Subject: Crop-spraying drone for our dealer network

We sell field sprayers under our own name through farm dealers and have them built under contract. Customers with steep, wet or small fields now ask for a spraying drone. Please design a battery-powered multirotor that carries 10 litres (10 kg) of spray. We expect to sell 8,000 a year.

One charge must give nine minutes of flight, and a full tank must spray out in eight minutes or less. From 2 m above the crop it should treat a strip at least 4 m wide. It must hold its height over uneven ground and detect obstacles.

It travels in the back of a pickup. Folded by hand, without tools, it must fit a 900 mm square and stand no higher than 650 mm. Two people lift it in and out with the battery fitted and the tank empty, so it may weigh 17 kg at most in that state.

It flies low over crops and near people. If one motor stops with a full tank, it must still come down under control. It must also stand a hard landing with a full tank, at three times its weight.

It works in its own spray mist, in dust and in light rain, and gets washed down, so we ask for IP43. Everything that the liquid touches must stand common crop chemicals.

The farmer changes the battery and cleans the strainer in the field without tools. Our dealers must be able to change a blade, a motor or a broken arm with hand tools.

**Design reasoning**

## What ten litres ask of the rotors

At the brief's limits the drone takes off at 17 + 10 = 27 kg, or 265 N. My own budget is 13.8 kg with the battery, so 23.8 kg or 233 N at take-off.

The motor failure sets the number of rotors. When one stops, the opposite one can no longer give its full share, so for a first size I count two as lost.

| Choice | At the brief's limits | Verdict |
|---|---|---|
| Four rotors | 66 N each, and no balance after a failure | out |
| Six rotors | Four carry on at 66 N each: 398 N installed | larger motors |
| Eight rotors | Six carry on at 44 N each: 353 N installed | chosen |
| Eight long arms hinged 170 mm from the centre | 619 mm from hinge to pod edge: hung down, they pass the ground 505 mm below | out |
| Four fixed tubes, each with a fork and two short arms | Folds round the body to about 801 mm square | chosen |
| Arm held by its pivot and a latch | 0.4 mm of play over a 40.4 mm knuckle gives 4 mm at the motor | out |
| Arm locked by a screwed sleeve | A cone takes up the play | chosen |

Each rotor is sized for 50 N at 5,000 rpm. The propellers are 533 mm across and their circles clear each other by about 38 mm.

## Motor, current and battery

In hover each rotor lifts 233 / 8 = 29 N. Its ideal power is 29.2^1.5 / √(2 × 1.2 × 0.223) = 216 W. A bought 6010 outrunner, rated at 0.9 N m, gives 377 W at 4,000 rpm, enough down to a rotor efficiency of 0.57. The 50 N peak is tighter: 1.3 N m at 5,000 rpm is 681 W against an ideal 483 W, so the blades must reach 0.71. There is no gearing. The 8 mm shaft runs in two ball bearings with 19 mm between their centres.

Nine minutes at an average of 3.5 kW take 525 Wh. A 12-cell, 12 Ah pack holds 44.4 × 12 = 533 Wh. At 130 rpm per volt, 1.3 N m draws about 18 A, so each pod has a 25 A controller behind a 30 A fuse.

Each pod leans 3 degrees toward the other arm of its fork. The side thrust then turns the craft the same way as the motor's reaction, which strengthens yaw control.

## Carrying thrust through a folding arm

Peak thrust acts 368 mm from the mouth of the hinge end: 50 × 0.368 = 18.4 N m. A 25 x 1.5 mm tube has a section modulus of 614 mm³, so it sees 30 MPa. Both arms of a fork load the fixed tube at its root clamp with 100 × 0.571 = 57 N m. A 36 x 1.5 mm tube sees 42 MPa there.

Stiffness needs more than strength does. At 70 GPa the arm bends 1.5 mm; plain phenolic of a tenth of that stiffness would give 15 mm. The phenolic laminate grade is therefore not enough by itself: the stock is ordered as carbon fibre epoxy of at least 70 GPa and 500 MPa.

The hinge end lies in a trough that opens to the folding side. The sleeve screws over both parts with a 4 mm pitch and moves back 28 mm to free the arm. Disc springs on the knuckle hold the arm wherever it is folded to. One jig drills both ends of each arm tube, so the holes set the lean and the arms need no adjustment.

## Tank, battery and legs in one stack

The tank hangs between the legs, with its sump 145 mm above ground. The battery lies on its roof and slides out forward over a 6 mm lip. On top of the body the battery would cover the satellite receiver. The pumps, behind the tank, partly counter the battery's forward place.

A landing at three times 265 N puts 199 N on each leg. The legs lean 15 degrees, so the lever at the upper socket is 417 × sin 15° = 108 mm. That gives 21.5 N m and, with the compression, 75 MPa in an 18 x 1.5 mm tube, even without help from the tank brackets.

The tank's wall is drilled only for the outlet. Rails and bosses welded onto it hold every threaded insert.

## Getting the liquid out evenly

Four 110 degree nozzles pass 0.38 l/min each, so the tank lasts 10 / 1.52 = 6.6 minutes. They hang under the side rotors, 670 mm from the centreline, with their fans across the flight path. Two bought diaphragm pumps, each rated at 1.2 l/min, give 0.76 each. They are a left-hand and a right-hand unit with bolts on opposite diagonals, so neither fits the other's place.

## Making 8,000 a year

| Pieces | Material | Process and what it asks |
|---|---|---|
| Arm, fixed and leg tubes, skids, drop rods | phenolic laminate grade, carbon fibre epoxy stock | sawn; cross-drilled where bolted |
| Frame plates | same | routed flat |
| Forks, hinge ends, sleeves, pods, blades, tees, braces | PA6-GF30 | injection moulded with draft; tube seats of hinge ends and pods bored parallel, sleeve threads turned |
| Covers and shell | PC-ABS | injection moulded, 2 mm walls |
| Tank | HDPE | blow moulded, neck upright |
| Tank bosses and rails | HDPE | injection moulded, hot-plate welded |
| Hubs, hub caps, leg mounts | aluminium A380 | die cast, holes drilled |
| Root clamps and saddles | aluminium 6063-T6 | extruded, sawn, drilled |
| Pump plate | aluminium 5052-H32 | stamped, tapped |
| Grommets, skid caps | EPDM | rubber moulded |
| Boards | FR4 | assembled, then coated |

Motors, pumps, sensor block, nozzles, battery, radar, radio, satellite receiver and connectors are bought. The radar watches ground and obstacles.

## Wires, air and hoses through the hinges

Each arm's cable runs inside the tubes. Two loose turns in the fixed tube supply the 41 mm that folding draws. Filtered air follows the same path, cools the speed controller and leaves through the motor. A foam ring seals the duct when the arm is open. The 8 mm spray hoses run outside, held on the arms by eyes.

## Building and repairing it

The forks are built with their arms first, then clamped between the frame plates with the boards. The lower shell and left gear follow, then the tank with pumps and tray. The right gear passes over the filler neck next. Top cover, lances and battery finish it.

A blade comes off with its hub cap. A motor lifts off after four screws, and its plug parts as it rises. An arm comes out once its pod is off and the fork plate is unbolted. The strainer lies under a hand-turned union nut that leaves the hoses on.

## Check against the brief

- **10 litres:** to be tested by filling the first blown tanks.
- **Nine minutes:** to be tested. 533 Wh covers it only at an average of 3.5 kW, with almost no reserve. Hover with a full tank takes 86 A × 44.4 V = 3.8 kW, so the time counts on the tank emptying: kept full, it's missed at 8.4 minutes. I must ask the buyer whether that case counts; if so, the battery must grow. Spraying out one tank takes about 300 Wh in hover, as the power falls with the weight.
- **Tank empty within eight minutes:** met, 6.6.
- **4 m strip:** on paper the fans span 1.34 + 4 × tan 55° = about 7 m from 2 m; even cover under the downwash is to be tested.
- **Height holding and obstacles:** radar fitted; to be tested.
- **900 mm square, 650 mm high, no tools:** met, about 801 and 581 mm.
- **17 kg:** not shown by the 13.8 kg budget. Adding up the pieces points to 15.1 kg; cables, hoses and the boards' components, which aren't among them, must be weighed and fit into the other 1.9 kg. Even 15.1 kg brings take-off to 25.1 kg and a hover with the tank kept full down to about 7.7 minutes.
- **One motor stopped:** to be tested. The opposite rotor turns the same way as the lost one, so yaw limits the lift: 50 + 50 + 41 N one way and 50 + 50 + 21 + 21 N the other give about 283 N, against 265 N. Those 7% need blades that reach 0.71 and motors at 1.3 N m, above their rated 0.9; how long they stand that must be worked out.
- **Hard landing:** leg tubes at 75 MPa, or 300 MPa if one leg takes it all, against 500 MPa; mounts, tees and tank welds are to be tested.
- **IP43:** missed as drawn. The air outlets in the motor rings are 7 x 4.4 mm, and a 1 mm wire must not enter. They need a mesh with openings under 1 mm, with the cooling checked again; spray is to be tested.
- **Crop chemicals:** to be tested. The tank, its caps and seals are HDPE, PP and fluororubber, but the lance heads and nozzle bodies are nylon and the drop rods laminate, so all wetted parts need soak tests, and any that fail another material.
- **Battery and strainer without tools:** met.
- **Dealer repairs with hand tools:** met for blades and motors, and for arms if the new one comes with its hinge end, lock sleeve and hose holder already on.

There are four weak spots, all still open. Total peak thrust is only 400 / 233 = 1.7 times the budgeted take-off weight; the reserve for gusts must be worked out, with larger motors if it falls short. The main plug is rated at 90 A and hover is estimated at 86 A; at 25.1 kg it would be 86 × (25.1 / 23.8)^1.5 = 93 A, above the rating until the tank has partly emptied. If it overheats, all eight rotors can stop in flight, so a larger pair and its leads must carry the 86 × (27 / 23.8)^1.5 = 104 A of hover at the brief's limits continuously, with a margin for climbing. The new socket needs a larger opening in the lower shell but may hang no lower than the present one: the battery lies 8 mm below that and must rise 6 mm to pass its lip. The fork's open stubs have nylon walls of 2.4 mm that thin to 1.2 mm at the tip, so their stress at peak thrust must be worked out and creep under the sleeve needs a long test; if either fails, the walls must be thicker. Pulling the battery plug is the only way to isolate the power; there is no stop button. Nobody should have to reach past turning blades for that plug, so the pilot's remote control must get a switch that stops all rotors over the radio link, guarded against a slip of the hand in flight.

I haven't yet put the larger plug or the stop switch into the model that follows, and I won't release it for flight without both.

design.py (build123d, millimetres) builds the pieces and their assembly, and ends with product, the parts list, where each made piece names the folder of its shop programs. Its other words: bodies: what moves as one, the first standing still; joins: how the copies of a body hold; joints: a tree, each at 0 in the pose drawn; stops: copies that meet at the end of a range; cables: drawn only; order: each copy with the way it comes from, and how far; show: about six seconds of the product at work; carries: the load of its use; yearly: how many are made in a year; spec: the ratings, loads, sizes and flows of such a product; drives: what moves each axis; tools: tool points with their payload; balances: it walks, flies, swims or balances. Part 1 of 3:

FILE: design.py
"""Ten-litre crop-spraying octocopter. x forward, y to its left, z up, skids on z = 0."""
import functools
import math

from build123d import *


# Airframe
ARM_Z = 505  # plane of the arms' axes
FORK_R = 368  # centre to fork
BRANCH = 41.5  # each arm off its fixed tube's line
ARM_LEN = 434  # fork to motor axis
FIXED_D, ARM_D, LEG_D, SKID_D, ROD_D = 36, 25, 18, 20, 16
TUBE_WALL = 1.5
BOND = 0.2  # play for adhesive at the floor of a socket
WALL = 2  # of the mouldings
CORE_DRAFT, DRAFT = 0.6, 1.5
M3_CLEAR, M4_CLEAR, PILOT = 3.4, 4.5, 2.4

# Body; heights from the arm plane
BODY_X, BODY_Y, BODY_CORNER = 120, 118, 45
BODY_DRAFT, BODY_EDGE = 2, 5
SHOULDER_Y, NOSE_X, TAIL_X, TAIL_Y = 46, 108, -132, 57
RIM_Z, PAN_Z, BELLY_Z, TAIL_FOOT = -34, -43, -54, 2.5
RIM_SEAL_T, RIM_SEAL_W, RIM_GAP = 1.5, 4.5, 1
SHOULDER_ROOF = [(-125, 27), (10, 35), (125, 30)]
DECK_ROOF = [(-110, 27), (0, 30), (110, 27)]
DECK_TOP, DECK_RISE = DECK_ROOF[1][1], DECK_ROOF[1][1] - DECK_ROOF[2][1]
DECK_R = (DECK_ROOF[2][0] ** 2 + DECK_RISE ** 2) / (2 * DECK_RISE)
CORNER_R = (BODY_X + BODY_Y - BODY_CORNER) / math.sqrt(2)  # centre to the faces that the tubes pass
GROMMET_D, GROMMET_FLANGE = 40, 46
COVER_SCREWS = [(0, 98), (0, -98), (-105, 60), (-105, -60)]
COVER_SEAT = 28
INTAKE_Z, INTAKE_SCREW, INTAKE_DEEP = -16, 38, 18
LEAD_SOCKETS = [(-118, y) for y in (36, -36, -13, 13)]  # left pump, right pump, sensor block, radar
MAIN_SOCKET, MAIN_SCREW, MAIN_POST = (82, 74), 15, 12
SHELL_BOSSES, PIP_D = [(x, y) for x in (-38, 38) for y in (-96, 96)], 6  # hold the shell to the frame, and pilot the leg mounts
DRAIN_D, BELLY_DRAIN, POD_DRAIN = 3, -102, 24

# Centre frame
PLATE_T, CLAMP_H, CLAMP_W, CLAMP_L, CLAMP_R = 3, 20, 53, 44, 100
CLAMP_BOLTS, CLAMP_SCREWS = [[(x, y) for x in row for y in (-22.5, 22.5)] for row in ((-14, 14), (0,))]  # the middle pair holds a tube while the upper plate is off
SPLIT = 0.25  # half the gap that a clamp's bolts draw shut
FRAME_TOP = CLAMP_H + PLATE_T
LOWER_PLATE = [(102, 79), (70, 111), (-70, 111), (-112, 69)]
UPPER_PLATE = [(58, 18), (107, 67), (67, 107), (22, 62), (7, 62), (7, 105), (-7, 105), (-7, 62), (-22, 62), (-67, 107), (-113, 61), (-105, 53), (-93, 53), (-58, 18)]
PLATE_CORNER, LOWER_WINDOW, UPPER_WINDOW, BROACH_HOLE, HEAD_HOLE = 4, 60, 76, 4.2, 6
FIXED_FROM, FIXED_TO = 76, FORK_R - 10
DOWEL_D, DOWEL_L, DOWEL_Z = 4, 6, -22  # in each saddle: clocks the fixed tube and sets its reach
DOWEL_SEAT = DOWEL_D - 0.02  # press fit for an ISO 2338 m6 pin

# Boards
BOARD_T, POWER_T, STANDOFF_H, DAMPER_H = 1.6, 2, 6, 15
POWER_SIZE, FLIGHT_SIZE, PUMP_BOARD, ESC_D = 106, 72, (52, 66), 66
BOARD_POST = 44
INERTIA_W, INERTIA_T = 11, 3  # ring and flight board, 100 g on 4 N/mm, swing at 32 Hz; the rotors shake at 65 Hz and more
POWER_HOLES = [(BOARD_POST, 0), (0, BOARD_POST), (-BOARD_POST, 0), (0, -BOARD_POST)]
FLIGHT_HOLES = [(x * BOARD_POST / math.sqrt(2), y * BOARD_POST / math.sqrt(2)) for x in (1, -1) for y in (1, -1)]
PUMP_BOARD_X, PUMP_HOLES = -85, [(x, y) for x in (-21, 21) for y in (-28, 28)]
PLUG_R, PLUG_SIDE, SIGNAL_SIDE = 42, 9, 21
XT30_PITCH, XT30_W, XT30_H, XT30_NOSE, XT30_L = 5, 10.2, 5.2, 6, 19  # XT30PW sockets with XT30U plugs; lengths from the solder pins
ARM_FACE, POD_FACE = 8.1, 13.1  # where socket and plug meet
MR30_PITCH, MR30_W, MR30_H = 3.5, 11.9, 9  # upright MR30 socket
SUPPLY_X, PHASE_X, SIGNAL_AT = -14, 22.5, (-22, 11)  # sockets on the speed controller
PLUG_PINS = [(0, s * XT30_PITCH / 2) for s in (-1, 1)]
ESC_SUPPLY, ESC_PHASES = [(SUPPLY_X, y) for _, y in PLUG_PINS], [(PHASE_X, k * MR30_PITCH) for k in (1, 0, -1)]
SINK_X, SINK = 9, (16, 22, 7)
WIRE_HOLE, MAIN_HOLE, MAIN_LEAD, DATA_LEAD = 1.9, 4.6, 9.5, 13
RECEIVER_H, RECEIVER_LEAN, TAPE_T = 16, 2.3, 0.1  # taped under the deck, where its antenna stands above the carbon frame

# Fork and hinge; along an arm from the fork's centre
FORK_D, FORK_BACK, FORK_H, FORK_PLATE_T = 41, -52, 21, 2.5
FORK_BOLTS, FORK_RIBS = (-40, -19), [(-40, 22), (-30, 25), (-19, 29)]
FORK_STUDS = [(0, 0), (-28, 11), (-28, -11)]  # bosses for antennas and accessories; screws blank the upper ones
STUD_H, FORK_SEAT = 8, 3.5
STUB_D, STUB_PITCH, STUB_END, STUB_THREAD = 34, 4, 60, (36, 48)
THREAD_R, THREAD_TIP, THREAD_ANGLE, THREAD_RELIEF = 18.7, 1, 60, (11, 17)
CONE_FROM, CONE_ANGLE = 56, 10  # one self-locking cone runs over the stub's end and the hinge end's collar
PIVOT, FOLD = 23, 100.9  # along and beside the arm; degrees until the pod's belt lies against the next fixed tube
BUSH_D, BUSH_BORE, BUSH_PLAY, KNUCKLE_D = 6, 4.2, 0.1, 12
KNUCKLE_BORE = 6.3  # slacker than the shank in its trough, which so takes the bending first
DISC_D, DISC_BORE, DISC_T, DISC_FITTED = 12.5, 6.2, 0.7, 0.8  # DIN 2093 A, 1.0 free: 590 N on each end of the knuckle hold 1.7 N m
TROUGH_FLOOR, HINGE_FROM, HINGE_TO, ARM_FROM = 18, 21, 66, 27.5
HINGE_SEAL, HINGE_SEAL_T = (28.5, 20), 4
PIN_AT, PIN_D, PIN_SEAT, PIN_L, ARM_BOND = 45, 3, 2.95, 28, 0.1  # the pin clocks the arm tube in its bored seat
SLEEVE_R, SLEEVE_L, SLEEVE_TRAVEL, HOLDER_L = 21.9, 44, 28, 10
SLEEVE_RING, RING_GROOVE, RING_GROOVE_R = (24.5, 2), (37, 40), 14.1  # squeezed by a fifth, it drags on the tube
HOLDER_AT = STUB_THREAD[0] + SLEEVE_L + SLEEVE_TRAVEL + HOLDER_L / 2
HOSE_D, HOSE_EYE = 8, -21

# Pod and motor; from the motor's axis, in the arm plane
POD_R, POD_TOP, POD_FLOOR, POD_NECK, POD_SEAT = 38, 16, -17, -88, -37.5
CANT = 3  # each pod leans about its tube, toward the other arm of its fork
POD_CLAMPS, POD_LUG_Z, POD_LUG = (-80, -66), -18.5, 5.5
POD_CROSS, CROSS_SEAT, CROSS_HOLE = -51.5, 14.75, 3.2  # cross bolt and hinge pin set the cant
COLLAR_R, COLLAR_SCREW = 16.2, POD_NECK + 3.2
RELIEF_AT, RELIEF_L, CABLE_D, CABLE_Z = -130, 8, 5, 6.7
MOTOR_SCREWS = [(x, y) for x in (-16, 16) for y in (-22, 22)]
ESC_Z, ESC_HOLES = 2.5, [(0, 27), (0, -27)]
LENS_W, LENS_H, LENS_Z = 44, 12, 3
RING_D, RING_H, BELL_D, MOTOR_H = 75, 10, 69, 35
STATOR_D, STACK, STACK_Z, SHAFT_D = 60, 10, 14, 8
MOTOR_SEAL, MOTOR_PILOT_R, MOTOR_PILOT_H = (68, 1.5), 35.25, 4.5
CHIMNEY_R, AIR_R, AIR_HOLE, AIR_HOLES = 18, 14.4, 4.4, 16  # the cooling air's way from the pod to the motor's fan
BEARING_D, BEARING_W, BEARING_Z = 19, 6, (3, 22)  # 698

# Propeller
PROP_D, BLADE_PIVOT, HUB_SCREW, HUB_PILOT = 533, 19, 6, 4
HUB_L, HUB_W, HUB_T, CAP_T = 58, 20, 6.5, 3
EYE_D, EYE_T, EYE_HOLE = 22, 6, 8.2  # 1000 N at 5000 rpm: 21 MPa on the bush, 37 at the hole's edge
BLADE_BUSH_D, BLADE_BUSH_L, WASHER_T = 8, 8, 0.5  # a wave washer presses with 120 N in what the eye and two washers leave
HUB_H = HUB_T + BLADE_BUSH_L
BLADE = [  # from the pivot: chord, leading edge, thickness, pitch angle, camber in % of the chord; a pair lifts 30 N at 3900 rpm and 50 N at 5000
    (5, 18, 9, 5.2, 0, 0), (10, 19, 9.5, 5.2, 0.5, 0), (16, 21, 10.2, 5, 3, 0.5), (29, 32, 12.4, 4.6, 12, 3), (43, 48, 15, 4.3, 18, 4.5), (60, 53, 16, 4.1, 19, 5.5),
    (82, 49, 15.5, 3.8, 16, 5.5), (115, 43, 14.5, 3.3, 12, 5.5), (155, 36, 13, 2.8, 9.3, 5.5), (195, 29, 11, 2.3, 7.5, 5.5), (214, 25.6, 10.2, 2.1, 7, 5.5),
    (228, 23, 9.5, 1.9, 6.5, 5.5), (239, 20, 8.4, 1.7, 6.2, 5.3), (PROP_D / 2 - BLADE_PIVOT, 17, 7, 1.5, 6, 5)]
BLADE_SWING = 116  # until a blade's neck meets the hub
BLADE_LAND = 0.9  # blunt edges

# Landing gear; stations along a leg from the skid's axis
TRACK, SKID_Z, SKID_L, LEG_X, LEAN = 456, 13, 464, 55, 15
LEG_TOP = (ARM_Z + PAN_Z - SKID_Z) / math.cos(math.radians(LEAN))
LEG_FROM, LEG_TO, TEE_BOLT, TEE_SEAT = 13, LEG_TOP - 4.5, 30, 12.5
SOCKET_L, MOUNT_T, MOUNT_REACH, GEAR_SPACER_D = 48, 5.5, 36, 8
MOUNT_Y = TRACK / 2 - LEG_TOP * math.sin(math.radians(LEAN))
MOUNT_SCREWS = [(x, y) for x in (-24, 24) for y in (78, 100)]
BRACE_BOLT, BRACKET_BOLT, BRACE_H = 39, 76, 7.5
LOW_BRACE, MID_BRACE, BRACKET_AT, RADAR_AT, RADAR_SPAN = 56, 210, 267, 164, 40
COMPASS_AT, COMPASS_L, COMPASS_HOLE = 50, 36, 8  # in the right front leg, far from the heavy currents
RADAR_D, RADAR_L, RADAR_WEDGE, RADAR_FOOT = 113, 134, 18, 4
RADAR_SCREWS = [(x, y) for x in (-14, 14) for y in (-14, 14)]

# Tank
TANK_REAR, TANK_FRONT, TANK_TOP, TANK_WAIST, TANK_FLOOR, SUMP_Z = -135, 177, 357, 252, 214, 145
TANK_EDGE, TANK_BLEND, TANK_WALL, TANK_DRAFT = 20, 3, 2.5, 1
SPACER_L, SPACER_FOOT, BOSS_H, BOSS_D, BOSS_FOOT = 16, 3.6, 7, 15, (24, 2.5)  # hot-plate welded onto the unbroken wall
NUT_HOLE, NUT_L, NUT_FLANGE = 6, 4.5, 10
ELBOW, NECK_TILT, NECK_D, NECK_L, NECK_PITCH = (0, -166, 334), 20, 84, 66, 5
CAP_THREAD_R, CAP_THREAD_TIP, CAP_RELIEF = 43.9, 1.2, (12, 17.7)  # from the cap's rim
OUTLET_X, OUTLET_Z, OUTLET_HOLE, OUTLET_D, OUTLET_PITCH, SPIGOT_L = -76, 169, 22, 32, 2, 17  # M32 x 2
OUTLET_SKIRT, OUTLET_RELIEF, SPIGOT_FLANGE, SPIGOT_STUB = 17, 3, 2.5, 7
SQUEEZE = 0.3  # of the rubber seals
GASKET_T, STRAINER_T, CAP_SKIRT, OUTLET_BARB = 2, 2.5, 18, 7
UNION_R, UNION_HUB_R, UNION_T, HOSE_PLATE_T = 14.7, 12, 3, 5  # the hose plate stands still under the outlet cap
BARB_L, BARB_BORE = 14, 3.5  # for hose 8 x 6

# Battery
BATTERY = (195, 151, 70)
BATTERY_X, TRAY_FOOT, TRAY_T, TRAY_LIP, STRAP_X, STRAP_W = -40, 2, 2.5, 6, 100, 25
TRAY_X = 85
TRAY_SCREWS = [(x, s * y) for x, y in ((-TRAY_X, 55), (TRAY_X, 84)) for s in (-1, 1)]  # the front pair bears the battery, at the roof's stiff edges

# Pumps; on the pump plate: across, height above the floor
PUMP_PLATE_T, PUMP_Y, PUMP_Z, PUMP_OUT, PUMP_BODY = 5, 41, 306, 32, (58, 44, 60)
PLATE_SCREWS = [(0, 322), (64, 270), (-64, 270)]
PUMP_BOLTS = [(-23, 15), (23, -15)]  # of the left pump; the right one has the other diagonal, so that neither fits the other's place
BLOCK_Z, BLOCK_BODY, BLOCK_BOLTS = 226, (66, 44, 45), [(0, 15), (0, -4.5)]  # the lower bolt passes midway between the two channels
PUMP_EARS, PUMP_COVER_DEEP = [(89, 300), (-89, 300)], 69
PUMP_WINDOW = 36  # lightens the plate behind each pump
PUMP_PLATE = [(28, 202), (28, 260), (84, 260), (84, 290), (96, 290), (96, 310), (84, 310), (84, 338)]

# Lances
LANCE_X, LANCE_SCREW, LANCE_L, LANCE_SOCKET, LANCE_BARB, LANCE_D, ROD_L = -23, 14.5, 54, 16, -27, 21, 150
LANCE_FLANGE, LANCE_STAY = 4, 26
LANCE_SCREWS = [(0, -LANCE_SCREW), (0, LANCE_SCREW), (LANCE_STAY, 0)]

X, Y, Z = Vector(1, 0, 0), Vector(0, 1, 0), Vector(0, 0, 1)
ADD, CUT, KEEP = Mode.ADD, Mode.SUBTRACT, Mode.INTERSECT
ON_FLOOR = (Align.CENTER, Align.CENTER, Align.MIN)


def tan(degrees):
    return math.tan(math.radians(degrees))


def turned_by(point, degrees):
    v = Vector(*point).rotate(Axis.Z, degrees)
    return v.X, v.Y


def both_sides(points):
    """Half an outline and its mirror image in the x axis."""
    return points + [(x, -y) for x, y in reversed(points)]


def both_ends(points):
    """Half an outline and its mirror image in the y axis."""
    return points + [(-x, y) for x, y in reversed(points)]


def oblong(x0, x1, y0, y1):
    return [(x0, y0), (x1, y0), (x1, y1), (x0, y1)]


def outline(points, r=0, plane=Plane.XY, inset=0):
    """A sketch of a polygon with corners of radius r, drawn in all round by inset."""
    area = sum(a[0] * b[1] - b[0] * a[1] for a, b in zip(points, points[1:] + points[:1]))
    given, corners = [Vector(p) for p in (points if area > 0 else points[::-1])], []
    for before, at, after in zip(given[-1:] + given, given, given[1:] + given[:1]):
        a, b = (at - before).normalized(), (after - at).normalized()
        hand = math.copysign(1, a.cross(b).Z)
        inward, radius = Z.cross(a + b) / (1 + a.dot(b)), hand * r - inset if r else 0
        centre = at + inward * (inset + radius)
        corners.append([centre - Z.cross(way).normalized() * radius for way in (a, a + b, b)])
    with BuildSketch(plane) as sketch:
        with BuildLine():
            for corner, following in zip(corners, corners[1:] + corners[:1]):
                if r:
                    ThreePointArc(*corner)
                Line(corner[2], following[0])
        make_face()
    return sketch.sketch


def pad(points, height, draft=0, r=0, plane=Plane.XY, both=False, mode=ADD):
    """Feature: an outline extruded from a plane, narrowing by its draft."""
    with BuildPart() as prism:
        if draft and r:
            loft([outline(points, r), outline(points, r, Plane.XY.offset(abs(height)), abs(height) * tan(draft))], ruled=True)
        else:
            extrude(outline(points, r), amount=abs(height), dir=Z, taper=draft)
        if both or height < 0:
            mirror(about=Plane.XY, mode=ADD if both else Mode.REPLACE)
    add(plane.location * prism.part, mode=mode)


def spin(points, axis=Axis.Z, mode=ADD):
    """Feature: a profile of (radius, distance along the axis), revolved."""
    out = Y if abs(axis.direction.X) > 0.5 else X
    plane = Plane(axis.position, x_dir=out, z_dir=out.cross(axis.direction))
    revolve(outline(points, plane=plane), axis, mode=mode)


def peg(at, way, d, length, draft=0, mode=ADD):
    """Feature: a round boss, d across at its root, narrowing by its draft."""
    plane = Plane(Vector(*at), z_dir=way)
    add(Solid.make_cone(d / 2, d / 2 - length * tan(draft), length, plane) if draft else Solid.make_cylinder(d / 2, length, plane), mode=mode)


def bore(at, way, d, length, draft=0):
    peg(at, way, d, length, draft, CUT)


def socket(at, way, d, length):
    """Feature: a bonded seat for a tube of diameter d, from its floor to a lead-in at its mouth."""
    bore(at, way, d + BOND, length + 1, -CORE_DRAFT)
    bore(Vector(*at) + way * (length - 1), way, d - 0.5 + 2 * length * tan(CORE_DRAFT), 1.2, -30)


def barb(at, way):
    """Feature: a hose tail, with room for a clip behind its ridge."""
    spin([(0, -1.5), (3, -1.5), (3, 8), (3.5, 8.3), (2.8, BARB_L), (0, BARB_L)], Axis(at, way))


FRAME_BOLTS, TUBE_SCREWS = [[turned_by((CLAMP_R + x, y), 45 + 90 * k) for k in range(4) for x, y in holes] for holes in (CLAMP_BOLTS, CLAMP_SCREWS)]
GEAR_SCREWS = [(s * x, s * y) for s in (1, -1) for x, y in MOUNT_SCREWS]
STANDOFFS = POWER_HOLES + [(PUMP_BOARD_X + x, y) for x, y in PUMP_HOLES]
FORK_PIVOTS = [turned_by((PIVOT, s * PIVOT), s * BRANCH) for s in (-1, 1)]
NOSE = Plane((NOSE_X - (INTAKE_Z - RIM_Z) * tan(BODY_DRAFT), 0, INTAKE_Z), x_dir=Y, z_dir=X.rotate(Axis.Y, -BODY_DRAFT))
MOUNT_TOP = Plane((0, 0, 0), x_dir=X, z_dir=Z.rotate(Axis.X, -LEAN))
RADAR_SEAT = Plane((0, 0, RADAR_WEDGE), x_dir=X, z_dir=Z.rotate(Axis.X, LEAN))
NECK_WAY = Z.rotate(Axis.X, NECK_TILT)
MOUTH = Plane(Vector(ELBOW) + NECK_WAY * NECK_L, x_dir=X, z_dir=NECK_WAY)
GEARS = [Rot(0, 0, a) * Pos(0, TRACK / 2, SKID_Z) * Rot(LEAN, 0, 0) for a in (0, 180)]  # left, right
PUMP_WALL = Plane((TANK_REAR - BOSS_H, 0, 0), x_dir=-Y, z_dir=-X).location
TRAY_Z = TANK_TOP - (TRAY_X + 1) * tan(TANK_DRAFT) + BOSS_H
DOWELS = [turned_by((CLAMP_R, 0), 45 + 90 * k) for k in range(4)]
MAIN_POSTS = [(MAIN_SOCKET[0], MAIN_SOCKET[1] + s * MAIN_SCREW) for s in (-1, 1)]
COMPASS_WAY = [(LEG_X, (z - PAN_Z) * tan(LEAN) - MOUNT_Y) for z in (PAN_Z + WALL / 2, PLATE_T / 2 - FRAME_TOP)]  # through shell and lower plate
PAIR_BOLTS = both_ends([(x - PUMP_Y, PUMP_Z + y) for x, y in PUMP_BOLTS])  # of both pumps, on the plate
PUMP_TAPS = PAIR_BOLTS + [(x, BLOCK_Z + y) for x, y in BLOCK_BOLTS] + PUMP_EARS


def rung(side, station):
    """A place between two legs: x along the skid, y down the legs, z outward."""
    return GEARS[side] * Pos(0, 0, station) * Rot(-90, 0, 0)


TANK_SPACERS = [rung(side, BRACKET_AT) * Pos(0, 0, -BRACE_H) for side in (0, 1)]
ROOF_BOSSES = [Pos(x, y, TRAY_Z) * Rot(0, 0, 180 * (x < 0)) for x, y in TRAY_SCREWS]
PUMP_BOSSES = [PUMP_WALL * Pos(x, y) for x, y in PLATE_SCREWS]
TANK_NUTS = [spacer * Pos(x, 0) for spacer in TANK_SPACERS for x in (-BRACKET_BOLT, BRACKET_BOLT)] + ROOF_BOSSES + PUMP_BOSSES


# ---------------------------------------------------------------- body
def body_plan(inset, inner_y=None):
    """The octagon of the body, or one shoulder of it."""
    x, y, corner = BODY_X - inset, BODY_Y - inset, BODY_CORNER - inset * (2 - math.sqrt(2))
    side = [(x, y - corner), (x - corner, y), (corner - x, y), (-x, y - corner)]
    return side + [(-x, inner_y + inset), (x, inner_y + inset)] if inner_y else both_sides(side)


def roof(points):
    """Feature: keeps what lies one edge radius under an arc, seen from the side."""
    arc = [(x, z - BODY_EDGE) for x, z in points]
    with BuildSketch(Plane.XZ) as side:
        with BuildLine():
            ThreePointArc(*arc)
            Polyline(arc[2], (arc[2][0], BELLY_Z), (arc[0][0], BELLY_Z), arc[0])
        make_face()
    extrude(side.sketch, amount=2 * BODY_Y, both=True, mode=KEEP)


@functools.cache
def cover_form(wall):
    """Two shoulders, the sunk deck between them and the tail; with a wall, the room inside."""
    below = 4
    base, inset = Plane.XY.offset(RIM_Z - below), BODY_EDGE - below * tan(BODY_DRAFT)
    with BuildPart() as shoulder:
        pad(body_plan(inset, SHOULDER_Y), 80, BODY_DRAFT, plane=base)
        roof(SHOULDER_ROOF)
        pad([(80, 35), (125, 20), (125, 50), (80, 50)], BODY_X, plane=Plane.YZ, both=True, mode=CUT)  # bevel along the flank
        offset(amount=BODY_EDGE - wall)
    with BuildPart() as deck:
        pad(oblong(inset - 105, NOSE_X - inset, -66, 66), 80, BODY_DRAFT, plane=base)
        roof(DECK_ROOF)
        offset(amount=BODY_EDGE - wall)
    with BuildPart() as tail:
        pad(oblong(TAIL_X + inset, -80, inset - TAIL_Y, TAIL_Y - inset), 58, BODY_DRAFT, plane=base)
        pad([(-135, 8), (-92, 21), (-135, 21)], BODY_Y, plane=Plane.XZ, both=True, mode=CUT)
        offset(amount=BODY_EDGE - wall)
    with BuildPart() as form:
        add(shoulder.part)
        mirror(about=Plane.XZ)
        add(deck.part)
        add(tail.part)
    return form.part


def cover_openings(mode):
    """Feature: the four arches that drop over the tubes."""
    for k in range(4):
        with BuildSketch(Plane.YZ.rotated((0, 0, 45 + 90 * k)).offset(CORNER_R - 8)) as arch:
            Circle(GROMMET_D / 2)
            add(outline(both_ends([(GROMMET_D / 2 + 1.2, RIM_Z - 1), (GROMMET_D / 2 - 0.1, 1)])))
        extrude(arch.sketch, amount=10, mode=mode)


def cover_bosses(mode):
    with Locations(*COVER_SCREWS):
        peg((0, 0, FRAME_TOP), Z, 9, 14, -DRAFT, mode)


def nose_openings(mode, length=6, past=1):
    """Feature: air slots and the intake's screw holes."""
    inside = NOSE.offset(-WALL - past)
    for x in (-20, 0, 20):
        pad(oblong(x - 8.5, x + 8.5, -13, 3), length, r=2, plane=inside, mode=mode)
    for x in (-INTAKE_SCREW, INTAKE_SCREW):
        peg(inside.from_local_coords((x, 0)), NOSE.z_dir, M3_CLEAR, length, mode=mode)


def make_top_cover():
    with BuildPart() as room:
        add(cover_form(WALL))
        cover_bosses(CUT)
    with BuildPart() as cover:
        add(cover_form(0))
        split(bisect_by=Plane.XY.offset(RIM_Z + RIM_GAP))
        add(room.part, mode=CUT)
        cover_openings(CUT)
        nose_openings(CUT)
        with Locations(*COVER_SCREWS):
            bore((0, 0, FRAME_TOP), Z, M3_CLEAR, 10, -DRAFT)
            bore((0, 0, COVER_SEAT), Z, 6, 10, -DRAFT)
    return cover.part


@functools.cache
def shell_form(wall):
    """The shallow pan and its belly; with a wall, the room inside."""
    rim = Plane.XY.offset(RIM_Z)
    with BuildPart() as form:
        pad(body_plan(wall, SHOULDER_Y), PAN_Z - RIM_Z + wall, 20, BODY_EDGE - wall, rim)
        mirror(about=Plane.XZ)
        pad(oblong(TAIL_X + wall, NOSE_X - wall, wall - TAIL_Y, TAIL_Y - wall), BELLY_Z - RIM_Z + wall, 5, BODY_EDGE - wall, rim)
        fillet(form.edges().group_by(Axis.Z)[0], 3 - wall)
    return form.part


def make_lower_shell():
    x0, y0 = MAIN_SOCKET
    with BuildPart() as shell:
        add(shell_form(0))
        add(shell_form(WALL), mode=CUT)
        with BuildPart(mode=Mode.PRIVATE) as tongue:  # closes the cover's arch under a tube
            pad([(CORNER_R - 1.95, RIM_Z), (CORNER_R - 0.1, RIM_Z), (CORNER_R - 0.6, -10), (CORNER_R - 1.65, -10)], 22, plane=Plane.XZ, both=True)
            pad(both_ends([(GROMMET_D / 2 + 0.9, RIM_Z), (GROMMET_D / 2 - 0.1, -9)]), 2 * CORNER_R, plane=Plane.YZ, mode=KEEP)
            bore((0, 0, 0), X, GROMMET_D, 2 * CORNER_R)
        with PolarLocations(0, 4, 45):
            add(tongue.part)
        with Locations(*GEAR_SCREWS):  # sleeves that grip the spacers between leg mounts and frame
            peg((0, 0, PAN_Z + 1), Z, GEAR_SPACER_D + 4, -FRAME_TOP - PAN_Z - 1, CORE_DRAFT)
            bore((0, 0, PAN_Z), Z, GEAR_SPACER_D - 0.08, 5)
            bore((0, 0, PAN_Z + 5), Z, GEAR_SPACER_D - 0.08, 16, -1)
        with Locations(*SHELL_BOSSES):
            peg((0, 0, PAN_Z + 1), Z, 7, -FRAME_TOP - PAN_Z - 1, 1)
            bore((0, 0, -FRAME_TOP), -Z, PILOT + 0.1, -FRAME_TOP - PAN_Z - 1, CORE_DRAFT)
            peg((0, 0, PAN_Z), -Z, PIP_D - 0.1, WALL, 25)
        with Locations(*LEAD_SOCKETS):
            bore((0, 0, BELLY_Z), Z, 10.2, WALL)
        pad(oblong(x0 - 8.4, x0 + 8.4, y0 - 11.4, y0 + 11.4), WALL, r=1, plane=Plane.XY.offset(PAN_Z), mode=CUT)
        bore((*COMPASS_WAY[0], PAN_Z), Z, COMPASS_HOLE, WALL + 1)
        bore((BELLY_DRAIN, 0, BELLY_Z), Z, DRAIN_D, WALL)
        belly = Plane.XY.offset(BELLY_Z)
        for y in range(-33, 34, 6):  # the grille is blind, so that all air passes the filter
            pad(oblong(-92, -72, y - 2, y + 2), 0.6, 10, plane=belly, mode=CUT)
        for y in (-46, 46):  # feet under the tail
            pad(oblong(-127, -124.5, y - 4, y + 4), -TAIL_FOOT, 5, plane=belly)
        peg((0, 0, BELLY_Z), -Z, 4.5, TAIL_FOOT, DRAFT)  # the sprue is clipped level with the feet
    return shell.part


def rim_seal_section():
    with BuildSketch() as section:
        for inset, mode in ((0.2, ADD), (RIM_SEAL_W, CUT)):
            shoulder = body_plan(inset, SHOULDER_Y)
            for plan in (shoulder, [(x, -y) for x, y in shoulder], oblong(TAIL_X + inset, NOSE_X - inset, inset - TAIL_Y, TAIL_Y - inset)):
                add(outline(plan, BODY_EDGE - inset), mode=mode)
        with PolarLocations(CORNER_R, 4, 45):  # passes behind the shell's tongues
            Rectangle(2 * WALL, GROMMET_D + 2, mode=CUT)
    return section.sketch


def make_rim_seal():
    with BuildPart() as seal:
        extrude(rim_seal_section(), amount=RIM_SEAL_T)
    return seal.part


def make_intake():
    """Black hood over the air filter; z points forward from the body's nose."""
    face = Plane.XY.offset(INTAKE_DEEP - 3)
    with BuildPart() as intake:
        pad(both_ends([(44, -38), (44, -10), (63, -10), (63, 9)]), 3, 2, 3, face)
        pad(oblong(-43, 43, -37, 8), 3 - INTAKE_DEEP, 1, 2.5, face)
        pad(oblong(-41, 41, -35, 6), INTAKE_DEEP - 3, 1, 1, mode=CUT)
        pad(oblong(-34, 34, -38, -33), 10, 3, mode=CUT)  # air enters from below
        with Locations((-INTAKE_SCREW, 0), (INTAKE_SCREW, 0)):
            peg((0, 0, 0), Z, 8.6, INTAKE_DEEP - 2, -1)
            bore((0, 0, INTAKE_DEEP), -Z, M3_CLEAR, INTAKE_DEEP, -CORE_DRAFT)
    return intake.part


FILTER, FILTER_T = oblong(-31, 31, -16, 5), 12  # taped to the nose round the slots


def make_air_filter():
    with BuildPart() as foam:
        pad(FILTER, FILTER_T, r=3)
    return foam.part


def make_grommet():
    with BuildPart() as grommet:
        spin([(FIXED_D / 2 - SQUEEZE, -6), (GROMMET_D / 2, -6), (GROMMET_D / 2, 0), (GROMMET_FLANGE / 2, 0), (GROMMET_FLANGE / 2 - 0.5, 2.5), (FIXED_D / 2 + 1.5, 5), (FIXED_D / 2 - SQUEEZE, 5)])
    return grommet.part


LOWER_HOLES = {M3_CLEAR: FRAME_BOLTS + SHELL_BOSSES, BROACH_HOLE: STANDOFFS + MAIN_POSTS + DOWELS, M4_CLEAR: GEAR_SCREWS, COMPASS_HOLE: COMPASS_WAY[1:]}
UPPER_HOLES = {M3_CLEAR: FRAME_BOLTS, BROACH_HOLE: COVER_SCREWS, HEAD_HOLE: TUBE_SCREWS}


def frame_plate(half, window, holes):
    with BuildPart() as plate:
        pad(both_sides(half), PLATE_T, r=PLATE_CORNER)
        Hole(window / 2)
        for d, places in holes.items():
            with Locations(*places):
                Hole(d / 2)
    return plate.part


def make_lower_plate():
    return frame_plate(LOWER_PLATE, LOWER_WINDOW, LOWER_HOLES)


def make_upper_plate():
    return frame_plate(UPPER_PLATE, UPPER_WINDOW, UPPER_HOLES)


def clamp_section():
    with BuildSketch(Plane.YZ) as section:
        add(outline(oblong(-CLAMP_W / 2, CLAMP_W / 2, SPLIT, CLAMP_H)))
        Circle(FIXED_D / 2, mode=CUT)
        fillet(section.vertices(), 0.6)
        with Locations((-16, 16), (16, 16)):
            Circle(2.5, mode=CUT)
    return section.sketch


def clamp_half(hole):
    with BuildPart() as clamp:
        extrude(clamp_section(), amount=CLAMP_L / 2, both=True)
        with Locations(*CLAMP_BOLTS, *CLAMP_SCREWS):
            Hole(hole / 2)
    return clamp.part


def make_root_clamp():
    return clamp_half(M3_CLEAR)


def make_root_saddle():
    """The lower half, tapped M3, so that a tube comes out from above."""
    with BuildPart() as saddle:
        add(clamp_half(3))
        Hole(DOWEL_SEAT / 2)
    return saddle.part


# ---------------------------------------------------------------- tubes
def arm_tube_sizes(side):
    start = ARM_FROM - ARM_LEN
    return ARM_D, POD_SEAT - start, [(PIN_AT - ARM_FROM, PIN_D, 90 - side * CANT, 2), (POD_CROSS - start, CROSS_HOLE, 0, 2), (COLLAR_SCREW - start, CROSS_HOLE, 90, 1)]


TUBES = {  # diameter, length, cross holes (station, diameter, degrees from y, walls)
    "fixed_tube": (FIXED_D, FIXED_TO - FIXED_FROM, [(FORK_R + x - FIXED_FROM, BUSH_D, 0, 2) for x in FORK_BOLTS] + [(CLAMP_R - FIXED_FROM, DOWEL_D + 0.1, 180, 1)]),
    "arm_tube": arm_tube_sizes(-1),
    "arm_tube_ccw": arm_tube_sizes(1),
    "leg": (LEG_D, LEG_TO - LEG_FROM, [(TEE_BOLT - LEG_FROM, M3_CLEAR, 0, 2)]),
    "skid": (SKID_D, SKID_L, []),
    "drop_rod": (ROD_D, ROD_L, []),
}


def tube(d, length, holes):
    with BuildPart() as part:
        with BuildSketch():
            Circle(d / 2)
            Circle(d / 2 - TUBE_WALL, mode=CUT)
        extrude(amount=length)
        for station, size, angle, walls in holes:
            out = Y.rotate(Axis.Z, angle)
            bore(Z * station + out * d, -out, size, walls * d)
    return part.part


def make_fixed_tube():
    return tube(*TUBES["fixed_tube"])


def make_arm_tube():
    """Drilled for the cant of a clockwise rotor."""
    return tube(*TUBES["arm_tube"])


def make_arm_tube_ccw():
    return tube(*TUBES["arm_tube_ccw"])


def make_leg():
    return tube(*TUBES["leg"])


def make_skid():
    return tube(*TUBES["skid"])


def make_drop_rod():
    return tube(*TUBES["drop_rod"])


# ---------------------------------------------------------------- fork and hinge
def trough_r(along):
    return 14.65 + (along - HINGE_FROM) * tan(CORE_DRAFT)


def cone_r(along):
    return STUB_D / 2 - (along - CONE_FROM) * tan(CONE_ANGLE)


def trough(side, end=STUB_END + 1):
    """The room in one stub: a trough that is open to the folding side. The way for cable and air comes through its floor, inside the hinge seal."""
    with BuildPart() as room:
        for along in (TROUGH_FLOOR, end):
            r, lip = trough_r(along), 5 - (along - PIVOT) * tan(1)
            with BuildSketch(Plane.YZ.offset(along)):
                with BuildLine():
                    ThreePointArc((0, r), (-side * r, 0), (0, -r))
                    Polyline(*[(side * y, z) for y, z in both_sides([(0, r), (lip, r + 0.1), (lip + 0.5, r + 4), (r + 4, r + 4)])])
                make_face()
        loft(ruled=True)
    with BuildPart() as way:
        for y in (4, end):
            with BuildSketch(Plane.XZ.offset(-side * y)), Locations((turned_by((TROUGH_FLOOR, 0), BRANCH)[0], 0)):
                Ellipse(7 + y * tan(1), 9.5 + y * tan(1))
        loft(ruled=True)
        add(Rot(0, 0, side * BRANCH) * room.part)
    return way.part


def fork_socket(mode, past=1):
    """Feature: the fixed tube's seat and the dome in which the cables part."""
    floor, r = FIXED_TO - FORK_R, (FIXED_D + BOND) / 2
    mouth = r + (floor - FORK_BACK) * tan(CORE_DRAFT)
    spin([(0, FORK_BACK - past), (mouth + 0.4, FORK_BACK - past), (mouth + 0.4, FORK_BACK), (mouth, FORK_BACK + 0.7), (r, floor), (17.3, floor), (17.15, 2), (0, 2)], Axis.X, mode)
    with Locations(Pos(2, 0) * Rot(0, 90, 0)):
        Sphere(17.15, 0, 90, align=ON_FLOOR, mode=mode)


def thread_turn(crest, tip, core=STUB_D, pitch=STUB_PITCH):
    """One turn of a trapezoidal thread about z, `tip` wide at the radius `crest`."""
    root = core / 2 - 0.3
    base = tip / 2 + (crest - root) * tan(THREAD_ANGLE / 2)
    with BuildPart() as turn:
        with BuildLine() as path:
            Helix(pitch, pitch, root)
        sweep(outline(both_sides([(root, base), (crest, tip / 2)]), plane=Plane.XZ), path.line, is_frenet=True)
    return turn.part


def make_fork():
    with BuildPart() as stub:
        spin([(0, 0), (STUB_D / 2, 0), (STUB_D / 2, CONE_FROM), (cone_r(STUB_END), STUB_END), (0, STUB_END)], Axis.X)
        for k in (0.25, 1.25):
            with Locations(Pos(STUB_THREAD[0] + k * STUB_PITCH, 0) * Rot(0, 90, 0) * Rot(0, 0, 360 * k)):
                add(thread_turn(THREAD_R - 0.15, THREAD_TIP - 0.1))
    with BuildPart() as fork:
        with BuildSketch():
            with BuildLine():
                Polyline((0, FORK_D / 2), (FORK_BACK, FORK_D / 2), (FORK_BACK, 0), (FORK_D / 2, 0))
                CenterArc((0, 0), FORK_D / 2, 0, 90)
            make_face()
        revolve(axis=Axis.X)
        with Locations(Rot(0, 0, BRANCH), Rot(0, 0, -BRANCH)):
            add(stub.part)
        pad(both_sides([(-48, 19), (-18, 31), (-11, 29), (-8, 18)]), 1.2, 3, both=True)  # flange at the parting
        for x, reach in FORK_RIBS:
            pad(oblong(x - 1.2, x + 1.2, -reach, reach), FORK_H, 1, both=True)
        for way in (Z, -Z):
            for x in (*FORK_BOLTS, 0):
                peg(X * x + way * 17, way, 10.5, FORK_H - 17, DRAFT)
        fork_socket(CUT)
        for side in (-1, 1):
            add(trough(side), mode=CUT)
        with Locations(*[(x, 0) for x in FORK_BOLTS]):  # bushes keep the bolts from crushing the tube
            Hole(BUSH_D / 2)
        Hole(M4_CLEAR / 2)  # passes an antenna's lead
    return fork.part


def make_fork_plate():
    (px, py), top = FORK_PIVOTS[1], Plane.XY.offset(FORK_PLATE_T)
    bolts = FORK_PIVOTS + [(x, 0) for x in FORK_BOLTS]
    with BuildPart() as plate:
        pad(both_sides([(25, 8), (px + 6, py + 9), (-42, 22), (-48, 8)]), FORK_PLATE_T, 2, 6)
        for side in (-1, 1):
            for x, y in ((FORK_BOLTS[0], 0), (0, 0)):  # ribs from the pivot
                way = Vector(px - x, side * py - y)
                pad(oblong(0, way.length, -0.9, 0.9), 0.9, 5, plane=Plane(top.origin + Vector(x, y), x_dir=way, z_dir=Z))
        peg((14, 0, FORK_PLATE_T), Z, 17, 0.8, 10)
        with Locations(*bolts):
            peg((0, 0, FORK_PLATE_T), Z, 9.5, FORK_SEAT - FORK_PLATE_T, 5)
            bore((0, 0, 0), Z, M4_CLEAR - 0.3, FORK_SEAT, -1)
        with Locations(*FORK_STUDS):
            peg((0, 0, FORK_PLATE_T), Z, 7, STUD_H - FORK_PLATE_T, 2)
            bore((0, 0, 0), Z, PILOT, STUD_H)
    return plate.part


SMA_D, SMA_PITCH, SMA_FLATS, SMA_HEX, SMA_L = 6.35, 25.4 / 36, 8, 2, 8  # SMA bulkhead jack, 1/4-36


def make_antenna_plate():
    """A lower fork plate whose middle boss holds an SMA jack by its hexagon."""
    with BuildPart() as plate:
        add(make_fork_plate())
        peg((0, 0, FORK_PLATE_T), Z, 14, STUD_H - FORK_PLATE_T, 2)
        with BuildSketch():
            RegularPolygon(SMA_FLATS / 2 + 0.2, 6, major_radius=False)
        extrude(amount=STUD_H - FORK_PLATE_T, taper=1, mode=CUT)
        Hole(3.25)
    return plate.part


def make_pivot_bush():
    r = (BUSH_D - BUSH_PLAY) / 2
    with BuildPart() as bush:
        spin([(BUSH_BORE / 2, 0), (r, 0), (r, 2 * FORK_H - 0.3), (r - 0.3, 2 * FORK_H), (BUSH_BORE / 2, 2 * FORK_H)])
    return bush.part


def make_hinge_end(machined=True):
    """The sleeve's cone centres its collar, presses it against the fork's stub and closes the stub on its shank."""
    with BuildPart() as end:
        spin([(0, HINGE_FROM), (trough_r(HINGE_FROM) - 0.6, HINGE_FROM), (trough_r(HINGE_FROM) - 0.1, HINGE_FROM + 0.5), (trough_r(STUB_END) - 0.1, STUB_END),
              (cone_r(STUB_END), STUB_END), (cone_r(HINGE_TO), HINGE_TO), (0, HINGE_TO)], Axis.X)
        pad([(PIVOT - 2, PIVOT - 2), (PIVOT + 5, 14.2), (PIVOT + 5, 8), (PIVOT + 10.8, 8), (PIVOT + 10.8, 16.4), (PIVOT + 2.3, PIVOT + 2.3)], 17, 0.6, 2, both=True)  # web
        for way in (Z, -Z):
            peg((PIVOT, PIVOT, 0), way, KNUCKLE_D, FORK_H - DISC_FITTED, CORE_DRAFT)
        for way in (Z, -Z):
            bore((PIVOT, PIVOT, 0), way, KNUCKLE_BORE if machined else KNUCKLE_BORE - 0.8, FORK_H, 0 if machined else -CORE_DRAFT)
        mouth, floor = ((ARM_D + ARM_BOND) / 2,) * 2 if machined else (ARM_D / 2 - 0.1, ARM_D / 2 - 0.5)
        spin([(0, ARM_FROM), (floor, ARM_FROM), (mouth, HINGE_TO - 0.5), (ARM_D / 2 + 0.5, HINGE_TO), (0, HINGE_TO)], Axis.X, CUT)
        bore((HINGE_FROM, 0, 0), X, ARM_D - 2 * TUBE_WALL, ARM_FROM - HINGE_FROM, -2)
        if machined:
            bore((PIN_AT, 0, -ARM_D), Z, PIN_SEAT, 2 * ARM_D)
    return end.part


def make_hinge_seal():
    """Taped to a trough's floor; the open arm squeezes it by a quarter and so shuts the air duct."""
    with BuildPart() as seal:
        Cylinder(HINGE_SEAL[0] / 2, HINGE_SEAL_T, align=ON_FLOOR)
        Hole(HINGE_SEAL[1] / 2)
    return seal.part


def sleeve_room():
    """The cone runs on past the collar, so that only the cone seats."""
    cone = [(cone_r(along), along - STUB_THREAD[0]) for along in (CONE_FROM - 0.5, HINGE_TO + 2)]
    return [(STUB_D / 2 + 0.8, 0), (STUB_D / 2 + 0.28, 0.5), *cone, (ARM_D / 2 + 0.28, cone[1][1]), (ARM_D / 2 + 0.15, SLEEVE_L)]


def make_lock_sleeve(threaded=True):
    with BuildPart() as sleeve:
        spin([(0, 0), (SLEEVE_R, 0), (SLEEVE_R - 0.1, 5), (21.25, 6), (21.1, 18), (19, 33), (16.4, 36), (16.2, SLEEVE_L), (0, SLEEVE_L)])
        for offset_angle in (-8, 0, 8):  # eight fluted grips
            with PolarLocations(0, 8, offset_angle):
                pad(oblong(18.5, SLEEVE_R - 0.15, -0.9, 0.9), 23, 0.7, plane=Plane.XY.offset(4))
        spin([(0, 0), *sleeve_room(), (0, SLEEVE_L)], mode=CUT)
        if threaded:  # cut, with a relief, for want of an unscrewing core
            with Locations(*[Pos(0, 0, (k - 0.75) * STUB_PITCH) * Rot(0, 0, 90) for k in range(4)]):
                add(thread_turn(THREAD_R, THREAD_TIP), mode=CUT)
            spin(oblong(0, THREAD_R + 0.1, *THREAD_RELIEF), mode=CUT)
            spin(oblong(0, RING_GROOVE_R, *RING_GROOVE), mode=CUT)
    return sleeve.part


def make_arm_holder():
    """Collar with an eye and a hook for the hose; it also ends the sleeve's travel."""
    with BuildPart() as holder:
        pad([(3, -23), (22, -23), (25, -18), (28, -19), (24, -27), (1, -27)], HOLDER_L / 2, DRAFT, 1, both=True)
        for way in (Z, -Z):
            peg((0, 0, 0), way, ARM_D + 6, HOLDER_L / 2, DRAFT)
            peg((0, HOSE_EYE, 0), way, HOSE_D + 6.5, HOLDER_L / 2, DRAFT)
        for way in (Z, -Z):
            bore((0, 0, 0), way, ARM_D + BOND, HOLDER_L, -CORE_DRAFT)
            bore((0, HOSE_EYE, 0), way, HOSE_D + 0.6, HOLDER_L, -DRAFT)
    return holder.part


# ---------------------------------------------------------------- pod and propeller
def pod_room():
    return [(0, POD_FLOOR + WALL), (POD_R - 6, POD_FLOOR + WALL), (POD_R - 3.4, POD_FLOOR + 4.5), (POD_R - 2.5, POD_TOP - 0.9), (POD_R - 2, POD_TOP), (0, POD_TOP)]


def lens_window(grow, start, length, mode):
    """Feature: the lamp window's outline, widening outward."""
    w, h = LENS_W / 2 + grow, LENS_H / 2 + grow
    spread = (start + length - POD_R) * tan(DRAFT)
    pad(oblong(-w - spread, w + spread, LENS_Z - h - spread, LENS_Z + h + spread), -length, DRAFT, h - 1 + spread, Plane.YZ.offset(start + length), mode=mode)


def pod_socket(mode, past=1, bored=True):
    """Feature: the arm tube's seat, moulded with draft and then bored, and the cable way behind it."""
    mouth, floor = (ARM_D / 2,) * 2 if bored else (ARM_D / 2 - 0.1, ARM_D / 2 - 0.6)
    spin([(0, POD_NECK - past), (ARM_D / 2 + 0.5, POD_NECK - past), (ARM_D / 2 + 0.5, POD_NECK), (mouth, POD_NECK + 0.5), (floor, POD_SEAT), (11.4, POD_SEAT), (11.3, -31), (0, -31)], Axis.X, mode)

def make_pod(bored=True):
    with BuildPart() as belt:  # stands prouder than the lens, and is the folded arm's stop
        low, high = LENS_Z - LENS_H / 2, LENS_Z + LENS_H / 2
        spin([(0, low), (POD_R + 1.2, low), (POD_R + 1.3, 0), (POD_R + 1.1, high), (0, high)], Axis((1, 0, 0), Z))
        pad(oblong(0, 2 * POD_R, -LENS_W / 2 - 2, LENS_W / 2 + 2), LENS_H, -1, both=True, mode=CUT)
    with BuildPart() as pod:
        spin([(0, POD_FLOOR), (POD_R - 1, POD_FLOOR), (POD_R, 0), (POD_R - 0.5, POD_TOP), (0, POD_TOP)])
        fillet(pod.edges().filter_by(GeomType.CIRCLE).sort_by(Axis.Z)[0], 4)
        add(belt.part)
        for x, wide in ((-28, 16.4), (-44, 15.2), (-60, 14.8)):  # the neck flows into the cup
            with BuildSketch(Plane.YZ.offset(x)):
                Ellipse(wide, 14.7)
        loft()
        spin([(0, -56), (15.1, -56), (15.1, POD_NECK + 7), (COLLAR_R, POD_NECK + 6), (COLLAR_R, POD_NECK), (0, POD_NECK)], Axis.X)
        for x in POD_CLAMPS:
            pad(oblong(x - 4.5, x + 4.5, -POD_LUG, POD_LUG), -11, 0.6, 1, Plane.XY.offset(-12))  # clamp lugs
        spin(pod_room(), mode=CUT)
        pod_socket(CUT, bored=bored)
        lens_window(0, 25, 20, CUT)
        pad(oblong(POD_NECK - 2, -58, -0.9, 0.9), 14, 0.8, plane=Plane.XY.offset(-24), mode=CUT)  # slit
        with Locations(*MOTOR_SCREWS):
            peg((0, 0, POD_FLOOR + 1), Z, 10.6, POD_TOP - POD_FLOOR - 1, 1)
            bore((0, 0, POD_FLOOR), Z, 7.2, POD_TOP - POD_FLOOR - 3, 1)
            bore((0, 0, POD_TOP - 3), Z, M3_CLEAR, 3)
        with Locations(*ESC_HOLES):
            peg((0, 0, POD_FLOOR + 1), Z, 6.4, ESC_Z - POD_FLOOR - 1, 1)
            bore((0, 0, ESC_Z), -Z, PILOT + 0.1, ESC_Z - POD_FLOOR - 3, CORE_DRAFT)
        with Locations((LANCE_X, 0)), Locations(*LANCE_SCREWS):
            peg((0, 0, POD_FLOOR + 1), Z, 6.6, 10.5, 1)
            bore((0, 0, POD_FLOOR), Z, PILOT, 10)
        bore((POD_DRAIN, 0, POD_FLOOR), Z, DRAIN_D, WALL)
        for x in POD_CLAMPS:
            bore((x, 0, POD_LUG_Z), Y, M3_CLEAR, 6, -CORE_DRAFT)
            bore((x, 0, POD_LUG_Z), -Y, M3_CLEAR, 6, -CORE_DRAFT)
        for side in (-1, 1):  # flats for the cross bolt
            pad(oblong(POD_CROSS - 3.5, POD_CROSS + 3.5, side * CROSS_SEAT, side * 17), 6, both=True, mode=CUT)
        if bored:
            bore((POD_CROSS, -ARM_D, 0), Y, CROSS_HOLE, 2 * ARM_D)
            bore((COLLAR_SCREW, 0, 0), Z, PILOT, ARM_D)
    return pod.part


def make_cable_relief():
    """Clips over the cable by its slit, sits in the arm tube and lets the cooling air by."""
    r = ARM_D / 2 - TUBE_WALL + SQUEEZE / 2
    with BuildPart() as relief:
        spin([(0, -RELIEF_L), (r - 0.7, -RELIEF_L), (r, 1 - RELIEF_L), (r, 0), (0, 0)])
        with BuildSketch():
            Circle(r - WALL)
            split(bisect_by=Plane.YZ.offset(-WALL))
            with Locations((-CABLE_Z, 0)):
                Circle(CABLE_D / 2 - SQUEEZE)
                Rectangle(r, 1.5, align=(Align.MAX, Align.CENTER))
        extrude(amount=-RELIEF_L, mode=CUT)
    return relief.part


def make_lens():
    with BuildPart() as lip:
        lens_window(1.5, 25, 20, ADD)
        spin(oblong(POD_R, POD_R + 1.4, -20, 20), mode=KEEP)
    with BuildPart() as lens:
        lens_window(-BOND / 2, 25, 20, ADD)
        spin(oblong(POD_R - 1.6, POD_R + 0.5, -20, 20), mode=KEEP)
        add(lip.part)
    return lens.part


HUB_HOLES = [(0, HUB_SCREW, M3_CLEAR), (0, -HUB_SCREW, M3_CLEAR), (0, 0, HUB_PILOT + 0.1)]


def hub_bar(thickness, edge):
    with BuildPart() as bar:
        with BuildSketch():
            SlotOverall(HUB_L, HUB_W)
        extrude(amount=thickness, taper=2)
        fillet(bar.edges().group_by(Axis.Z)[-1], edge)
    return bar.part


def make_hub(drilled=True):
    with BuildPart() as hub:
        add(hub_bar(HUB_T, 0.4))
        pad(oblong(-3.6, 3.6, -9.2, 9.2), HUB_H - HUB_T, 2.5, 1.5, Plane.XY.offset(HUB_T))
        if drilled:
            for x, y, d in HUB_HOLES + [(s * BLADE_PIVOT, 0, 4) for s in (-1, 1)]:
                bore((x, y, 0), Z, d, HUB_H)
    return hub.part


def make_hub_cap(drilled=True):
    with BuildPart() as cap:
        add(hub_bar(CAP_T, 1.2))
        with Locations(*[(x, y) for x in (-9, 9) for y in (-13, 13)]):  # waists
            bore((0, 0, 0), Z, 10, CAP_T, -4)
        if drilled:
            for x, y, d in HUB_HOLES + [(s * BLADE_PIVOT, 0, 4.2) for s in (-1, 1)]:
                bore((x, y, 0), Z, d, CAP_T)
    return cap.part


def aerofoil(hand):
    """hand 1 turns counter-clockwise, seen from above."""
    foil = [(0, 0), (0.06, 0.55), (0.18, 0.92), (0.33, 1), (0.55, 0.82), (0.78, 0.45), (1, 0)]  # thickness along the chord
    with BuildPart() as part:
        for x, chord, lead, thick, pitch, camber in BLADE:
            mean = [(lead - u * chord, (lead - u * chord) * tan(pitch) + 4 * u * (1 - u) * camber / 100 * chord, BLADE_LAND + t * (thick - BLADE_LAND)) for u, t in foil]
            upper, lower = [[(hand * y, z + side * depth / 2) for y, z, depth in mean] for side in (1, -1)]
            with BuildSketch(Plane.YZ.offset(x)):
                with BuildLine():
                    Spline(*upper)
                    Line(upper[-1], lower[-1])
                    Spline(*lower[::-1])
                    Line(lower[0], upper[0])
                make_face()
        loft()
    return part.part


def blade_eye():
    for way in (Z, -Z):
        peg((0, 0, 0), way, EYE_D, EYE_T / 2, 3)


def blade(hand):
    with BuildPart() as part:
        add(aerofoil(hand))
        blade_eye()
        Hole(EYE_HOLE / 2)
    return part.part


def make_blade_ccw():
    return blade(1)


def make_blade_cw():
    return blade(-1)


# ---------------------------------------------------------------- landing gear
def make_leg_mount(machined=True):
    """z runs up the legs; the flange lies level under the body."""
    top = Plane.XY.offset(12)
    with BuildPart() as mount:
        pad(both_ends([(36, -MOUNT_REACH), (LEG_X + 16, -16), (LEG_X + 16, 15.5)]), -30, 2, 8, top)
        split(bisect_by=MOUNT_TOP.offset(-MOUNT_T))
        pad(oblong(-LEG_X, LEG_X, -0.5, 3.7), -40, DRAFT, plane=top)  # web
        for x, y in MOUNT_SCREWS:
            peg(MOUNT_TOP.from_local_coords((x, y - MOUNT_Y, -MOUNT_T)) + Z * 2, -Z, 9.5, 4, 5)
        with Locations((-LEG_X, 0), (LEG_X, 0)):
            peg((0, 0, -SOCKET_L), Z, 24, SOCKET_L + 12, -DRAFT)
            bore((0, 0, -SOCKET_L), Z, LEG_D + BOND if machined else LEG_D - 0.5, SOCKET_L + LEG_TO - LEG_TOP, 0 if machined else DRAFT)
            bore((0, 0, -SOCKET_L), Z, LEG_D + 1.2, 1, 45)
        split(bisect_by=MOUNT_TOP, keep=Keep.BOTTOM)
        if machined:
            for x, y in MOUNT_SCREWS:
                bore(MOUNT_TOP.from_local_coords((x, y - MOUNT_Y)), -MOUNT_TOP.z_dir, 4, MOUNT_T + 3)
            for x, y in SHELL_BOSSES[1::2]:
                bore(MOUNT_TOP.from_local_coords((x, y - MOUNT_Y)), -MOUNT_TOP.z_dir, PIP_D, MOUNT_T)
            bore((-LEG_X, 0, -10), Z, COMPASS_HOLE, 20)
    return mount.part


TEE_HALF, TEE_H = 20, 44


def make_skid_tee():
    with BuildPart() as tee:
        spin([(0, -TEE_HALF), (12.2, -TEE_HALF), (12.7, -TEE_HALF + 3), (12.7, TEE_HALF - 3), (12.2, TEE_HALF), (0, TEE_HALF)], Axis.X)
        spin([(0, 0), (12, 0), (11.5, TEE_H), (0, TEE_H)])
        pad(both_ends([(19, 11), (10, 30)]), 1.2, 3, plane=Plane.XZ, both=True)  # gussets
        for way in (Y, -Y):
            peg((0, 0, TEE_BOLT), way, 9, TEE_SEAT, 2)
        for way in (X, -X):
            socket((0, 0, 0), way, SKID_D, TEE_HALF)
        socket((0, 0, LEG_FROM), Z, LEG_D, TEE_H - LEG_FROM)
        bore((0, -TEE_SEAT, TEE_BOLT), Y, M3_CLEAR, 2 * TEE_SEAT)
    return tee.part


def make_skid_cap():
    with BuildPart() as cap:
        spin([(0, 3), (SKID_Z - 2.5, 3), (SKID_Z, 0.5), (SKID_Z, -36), (SKID_Z - 1.5, -40), (SKID_D / 2 + 0.5, -40), (SKID_D / 2 + 0.03, -39), (SKID_D / 2 + 0.03, 0), (0, 0)])
    return cap.part


def brace(lugs):
    """One of two like halves, which their bolts clamp on both legs."""
    face = Plane.XY.offset(SPLIT)
    bolts = [(BRACE_BOLT, 9, M3_CLEAR)] + [(BRACKET_BOLT, 12, M4_CLEAR)] * lugs
    reach, wide, band, cored = (BRACKET_BOLT + 8, 10.5, 3.8, 2) if lugs else (LEG_X, 8, 2.75, 3)
    with BuildPart() as half:
        with Locations((-LEG_X, 0), (LEG_X, 0)):
            peg((0, -15, 0), Y, LEG_D + 2 * band, 30)
        pad(oblong(-80, 80, -wide - 2, wide + 2), 15, 2, plane=face, mode=KEEP)
        pad(oblong(-reach, reach, -wide, wide), 5, DRAFT, 4, face)
        for x in (-22, 0, 22):  # cored between ribs
            pad(oblong(x - 10, x + 10, band - wide, wide - band), cored, 3, 1.5, face, mode=CUT)
        for x in (-BRACKET_BOLT, BRACKET_BOLT) * lugs:  # the halves meet under the tank's bolts, and the inner bolts draw them onto the legs
            peg((x, 0, SPLIT), -Z, 12, SPLIT, 10)
        for x, boss, hole in bolts:
            with Locations((-x, 0), (x, 0)):
                peg((0, 0, SPLIT), Z, boss, BRACE_H - SPLIT, 2)
                bore((0, 0, 0), Z, hole, BRACE_H, -1)
        with Locations((-LEG_X, 0), (LEG_X, 0)):
            bore((0, -15, 0), Y, LEG_D, 30)
    return half.part


def make_brace_half():
    return brace(False)


def make_tank_bracket():
    return brace(True)


def nut_seat(depth):
    """Feature: the seat of a tank nut, whose flange lies behind the boss's top."""
    bore((0, 0, 0), -Z, NUT_HOLE - 0.11, NUT_L, -CORE_DRAFT)
    bore((0, 0, -NUT_L), -Z, NUT_FLANGE + 0.3, depth, -1)


def make_tank_spacer():
    """Spreads two bolts' load over a flank of the tank; z = 0 at the bracket, y down the legs."""
    level, reach = SPACER_FOOT - SPACER_L, BRACKET_BOLT + 24
    flank = [(x, (BRACKET_BOLT - abs(x)) * tan(TANK_DRAFT) - SPACER_L) for x in (-2 * reach, 0, 2 * reach)]
    with BuildPart() as spacer:
        pad(both_ends([(reach, 8.5), (reach, -34), (BRACKET_BOLT - 22, -34), (BRACKET_BOLT - 32, -5)]), -2 * SPACER_FOOT, 2, 6, Plane.XY.offset(level))
        pad([*flank, (0, -3 * SPACER_L)], 50, plane=Plane.XZ, both=True, mode=CUT)
        with Locations((-BRACKET_BOLT, 0), (BRACKET_BOLT, 0)):
            peg((0, 0, 0), -Z, BOSS_D, -level, -1)
            for plane, ends in ((Plane.XZ, (-22, 22)), (Plane.YZ, (-32, 0))):  # gussets
                with BuildPart(mode=Mode.PRIVATE) as gusset:
                    pad([(ends[0], level), (ends[1], level), (ends[1] / 4, -1), (ends[0] / 4, -1)], 2, plane=plane, both=True)
                    pad(oblong(-40, 40, -1.3, 1.3), SPACER_L, 1, plane=Plane((0, 0, level), x_dir=plane.x_dir, z_dir=Z), mode=KEEP)
                add(gusset.part)
            nut_seat(SPACER_L)
    return spacer.part


def tank_boss(slope):
    """z = 0 at its top; its foot falls toward +x by the slope of the tank's wall."""
    foot, level = BOSS_FOOT[0], BOSS_FOOT[1] - BOSS_H
    with BuildPart() as boss:
        peg((0, 0, 0), -Z, BOSS_D, -level, -DRAFT)
        peg((0, 0, level), -Z, foot, BOSS_H, DRAFT)
        split(bisect_by=Plane((0, 0, -BOSS_H), z_dir=Z.rotate(Axis.Y, slope)))
        nut_seat(BOSS_H)
    return boss.part


def make_roof_boss():
    return tank_boss(TANK_DRAFT)


def make_pump_boss():
    return tank_boss(0)


def radar_wedge(wall):
    with BuildPart() as wedge:
        peg((0, 0, 0), Z, 70 - 2 * wall, 40, 3)
        split(bisect_by=RADAR_SEAT.offset(-wall), keep=Keep.BOTTOM)
    return wedge.part
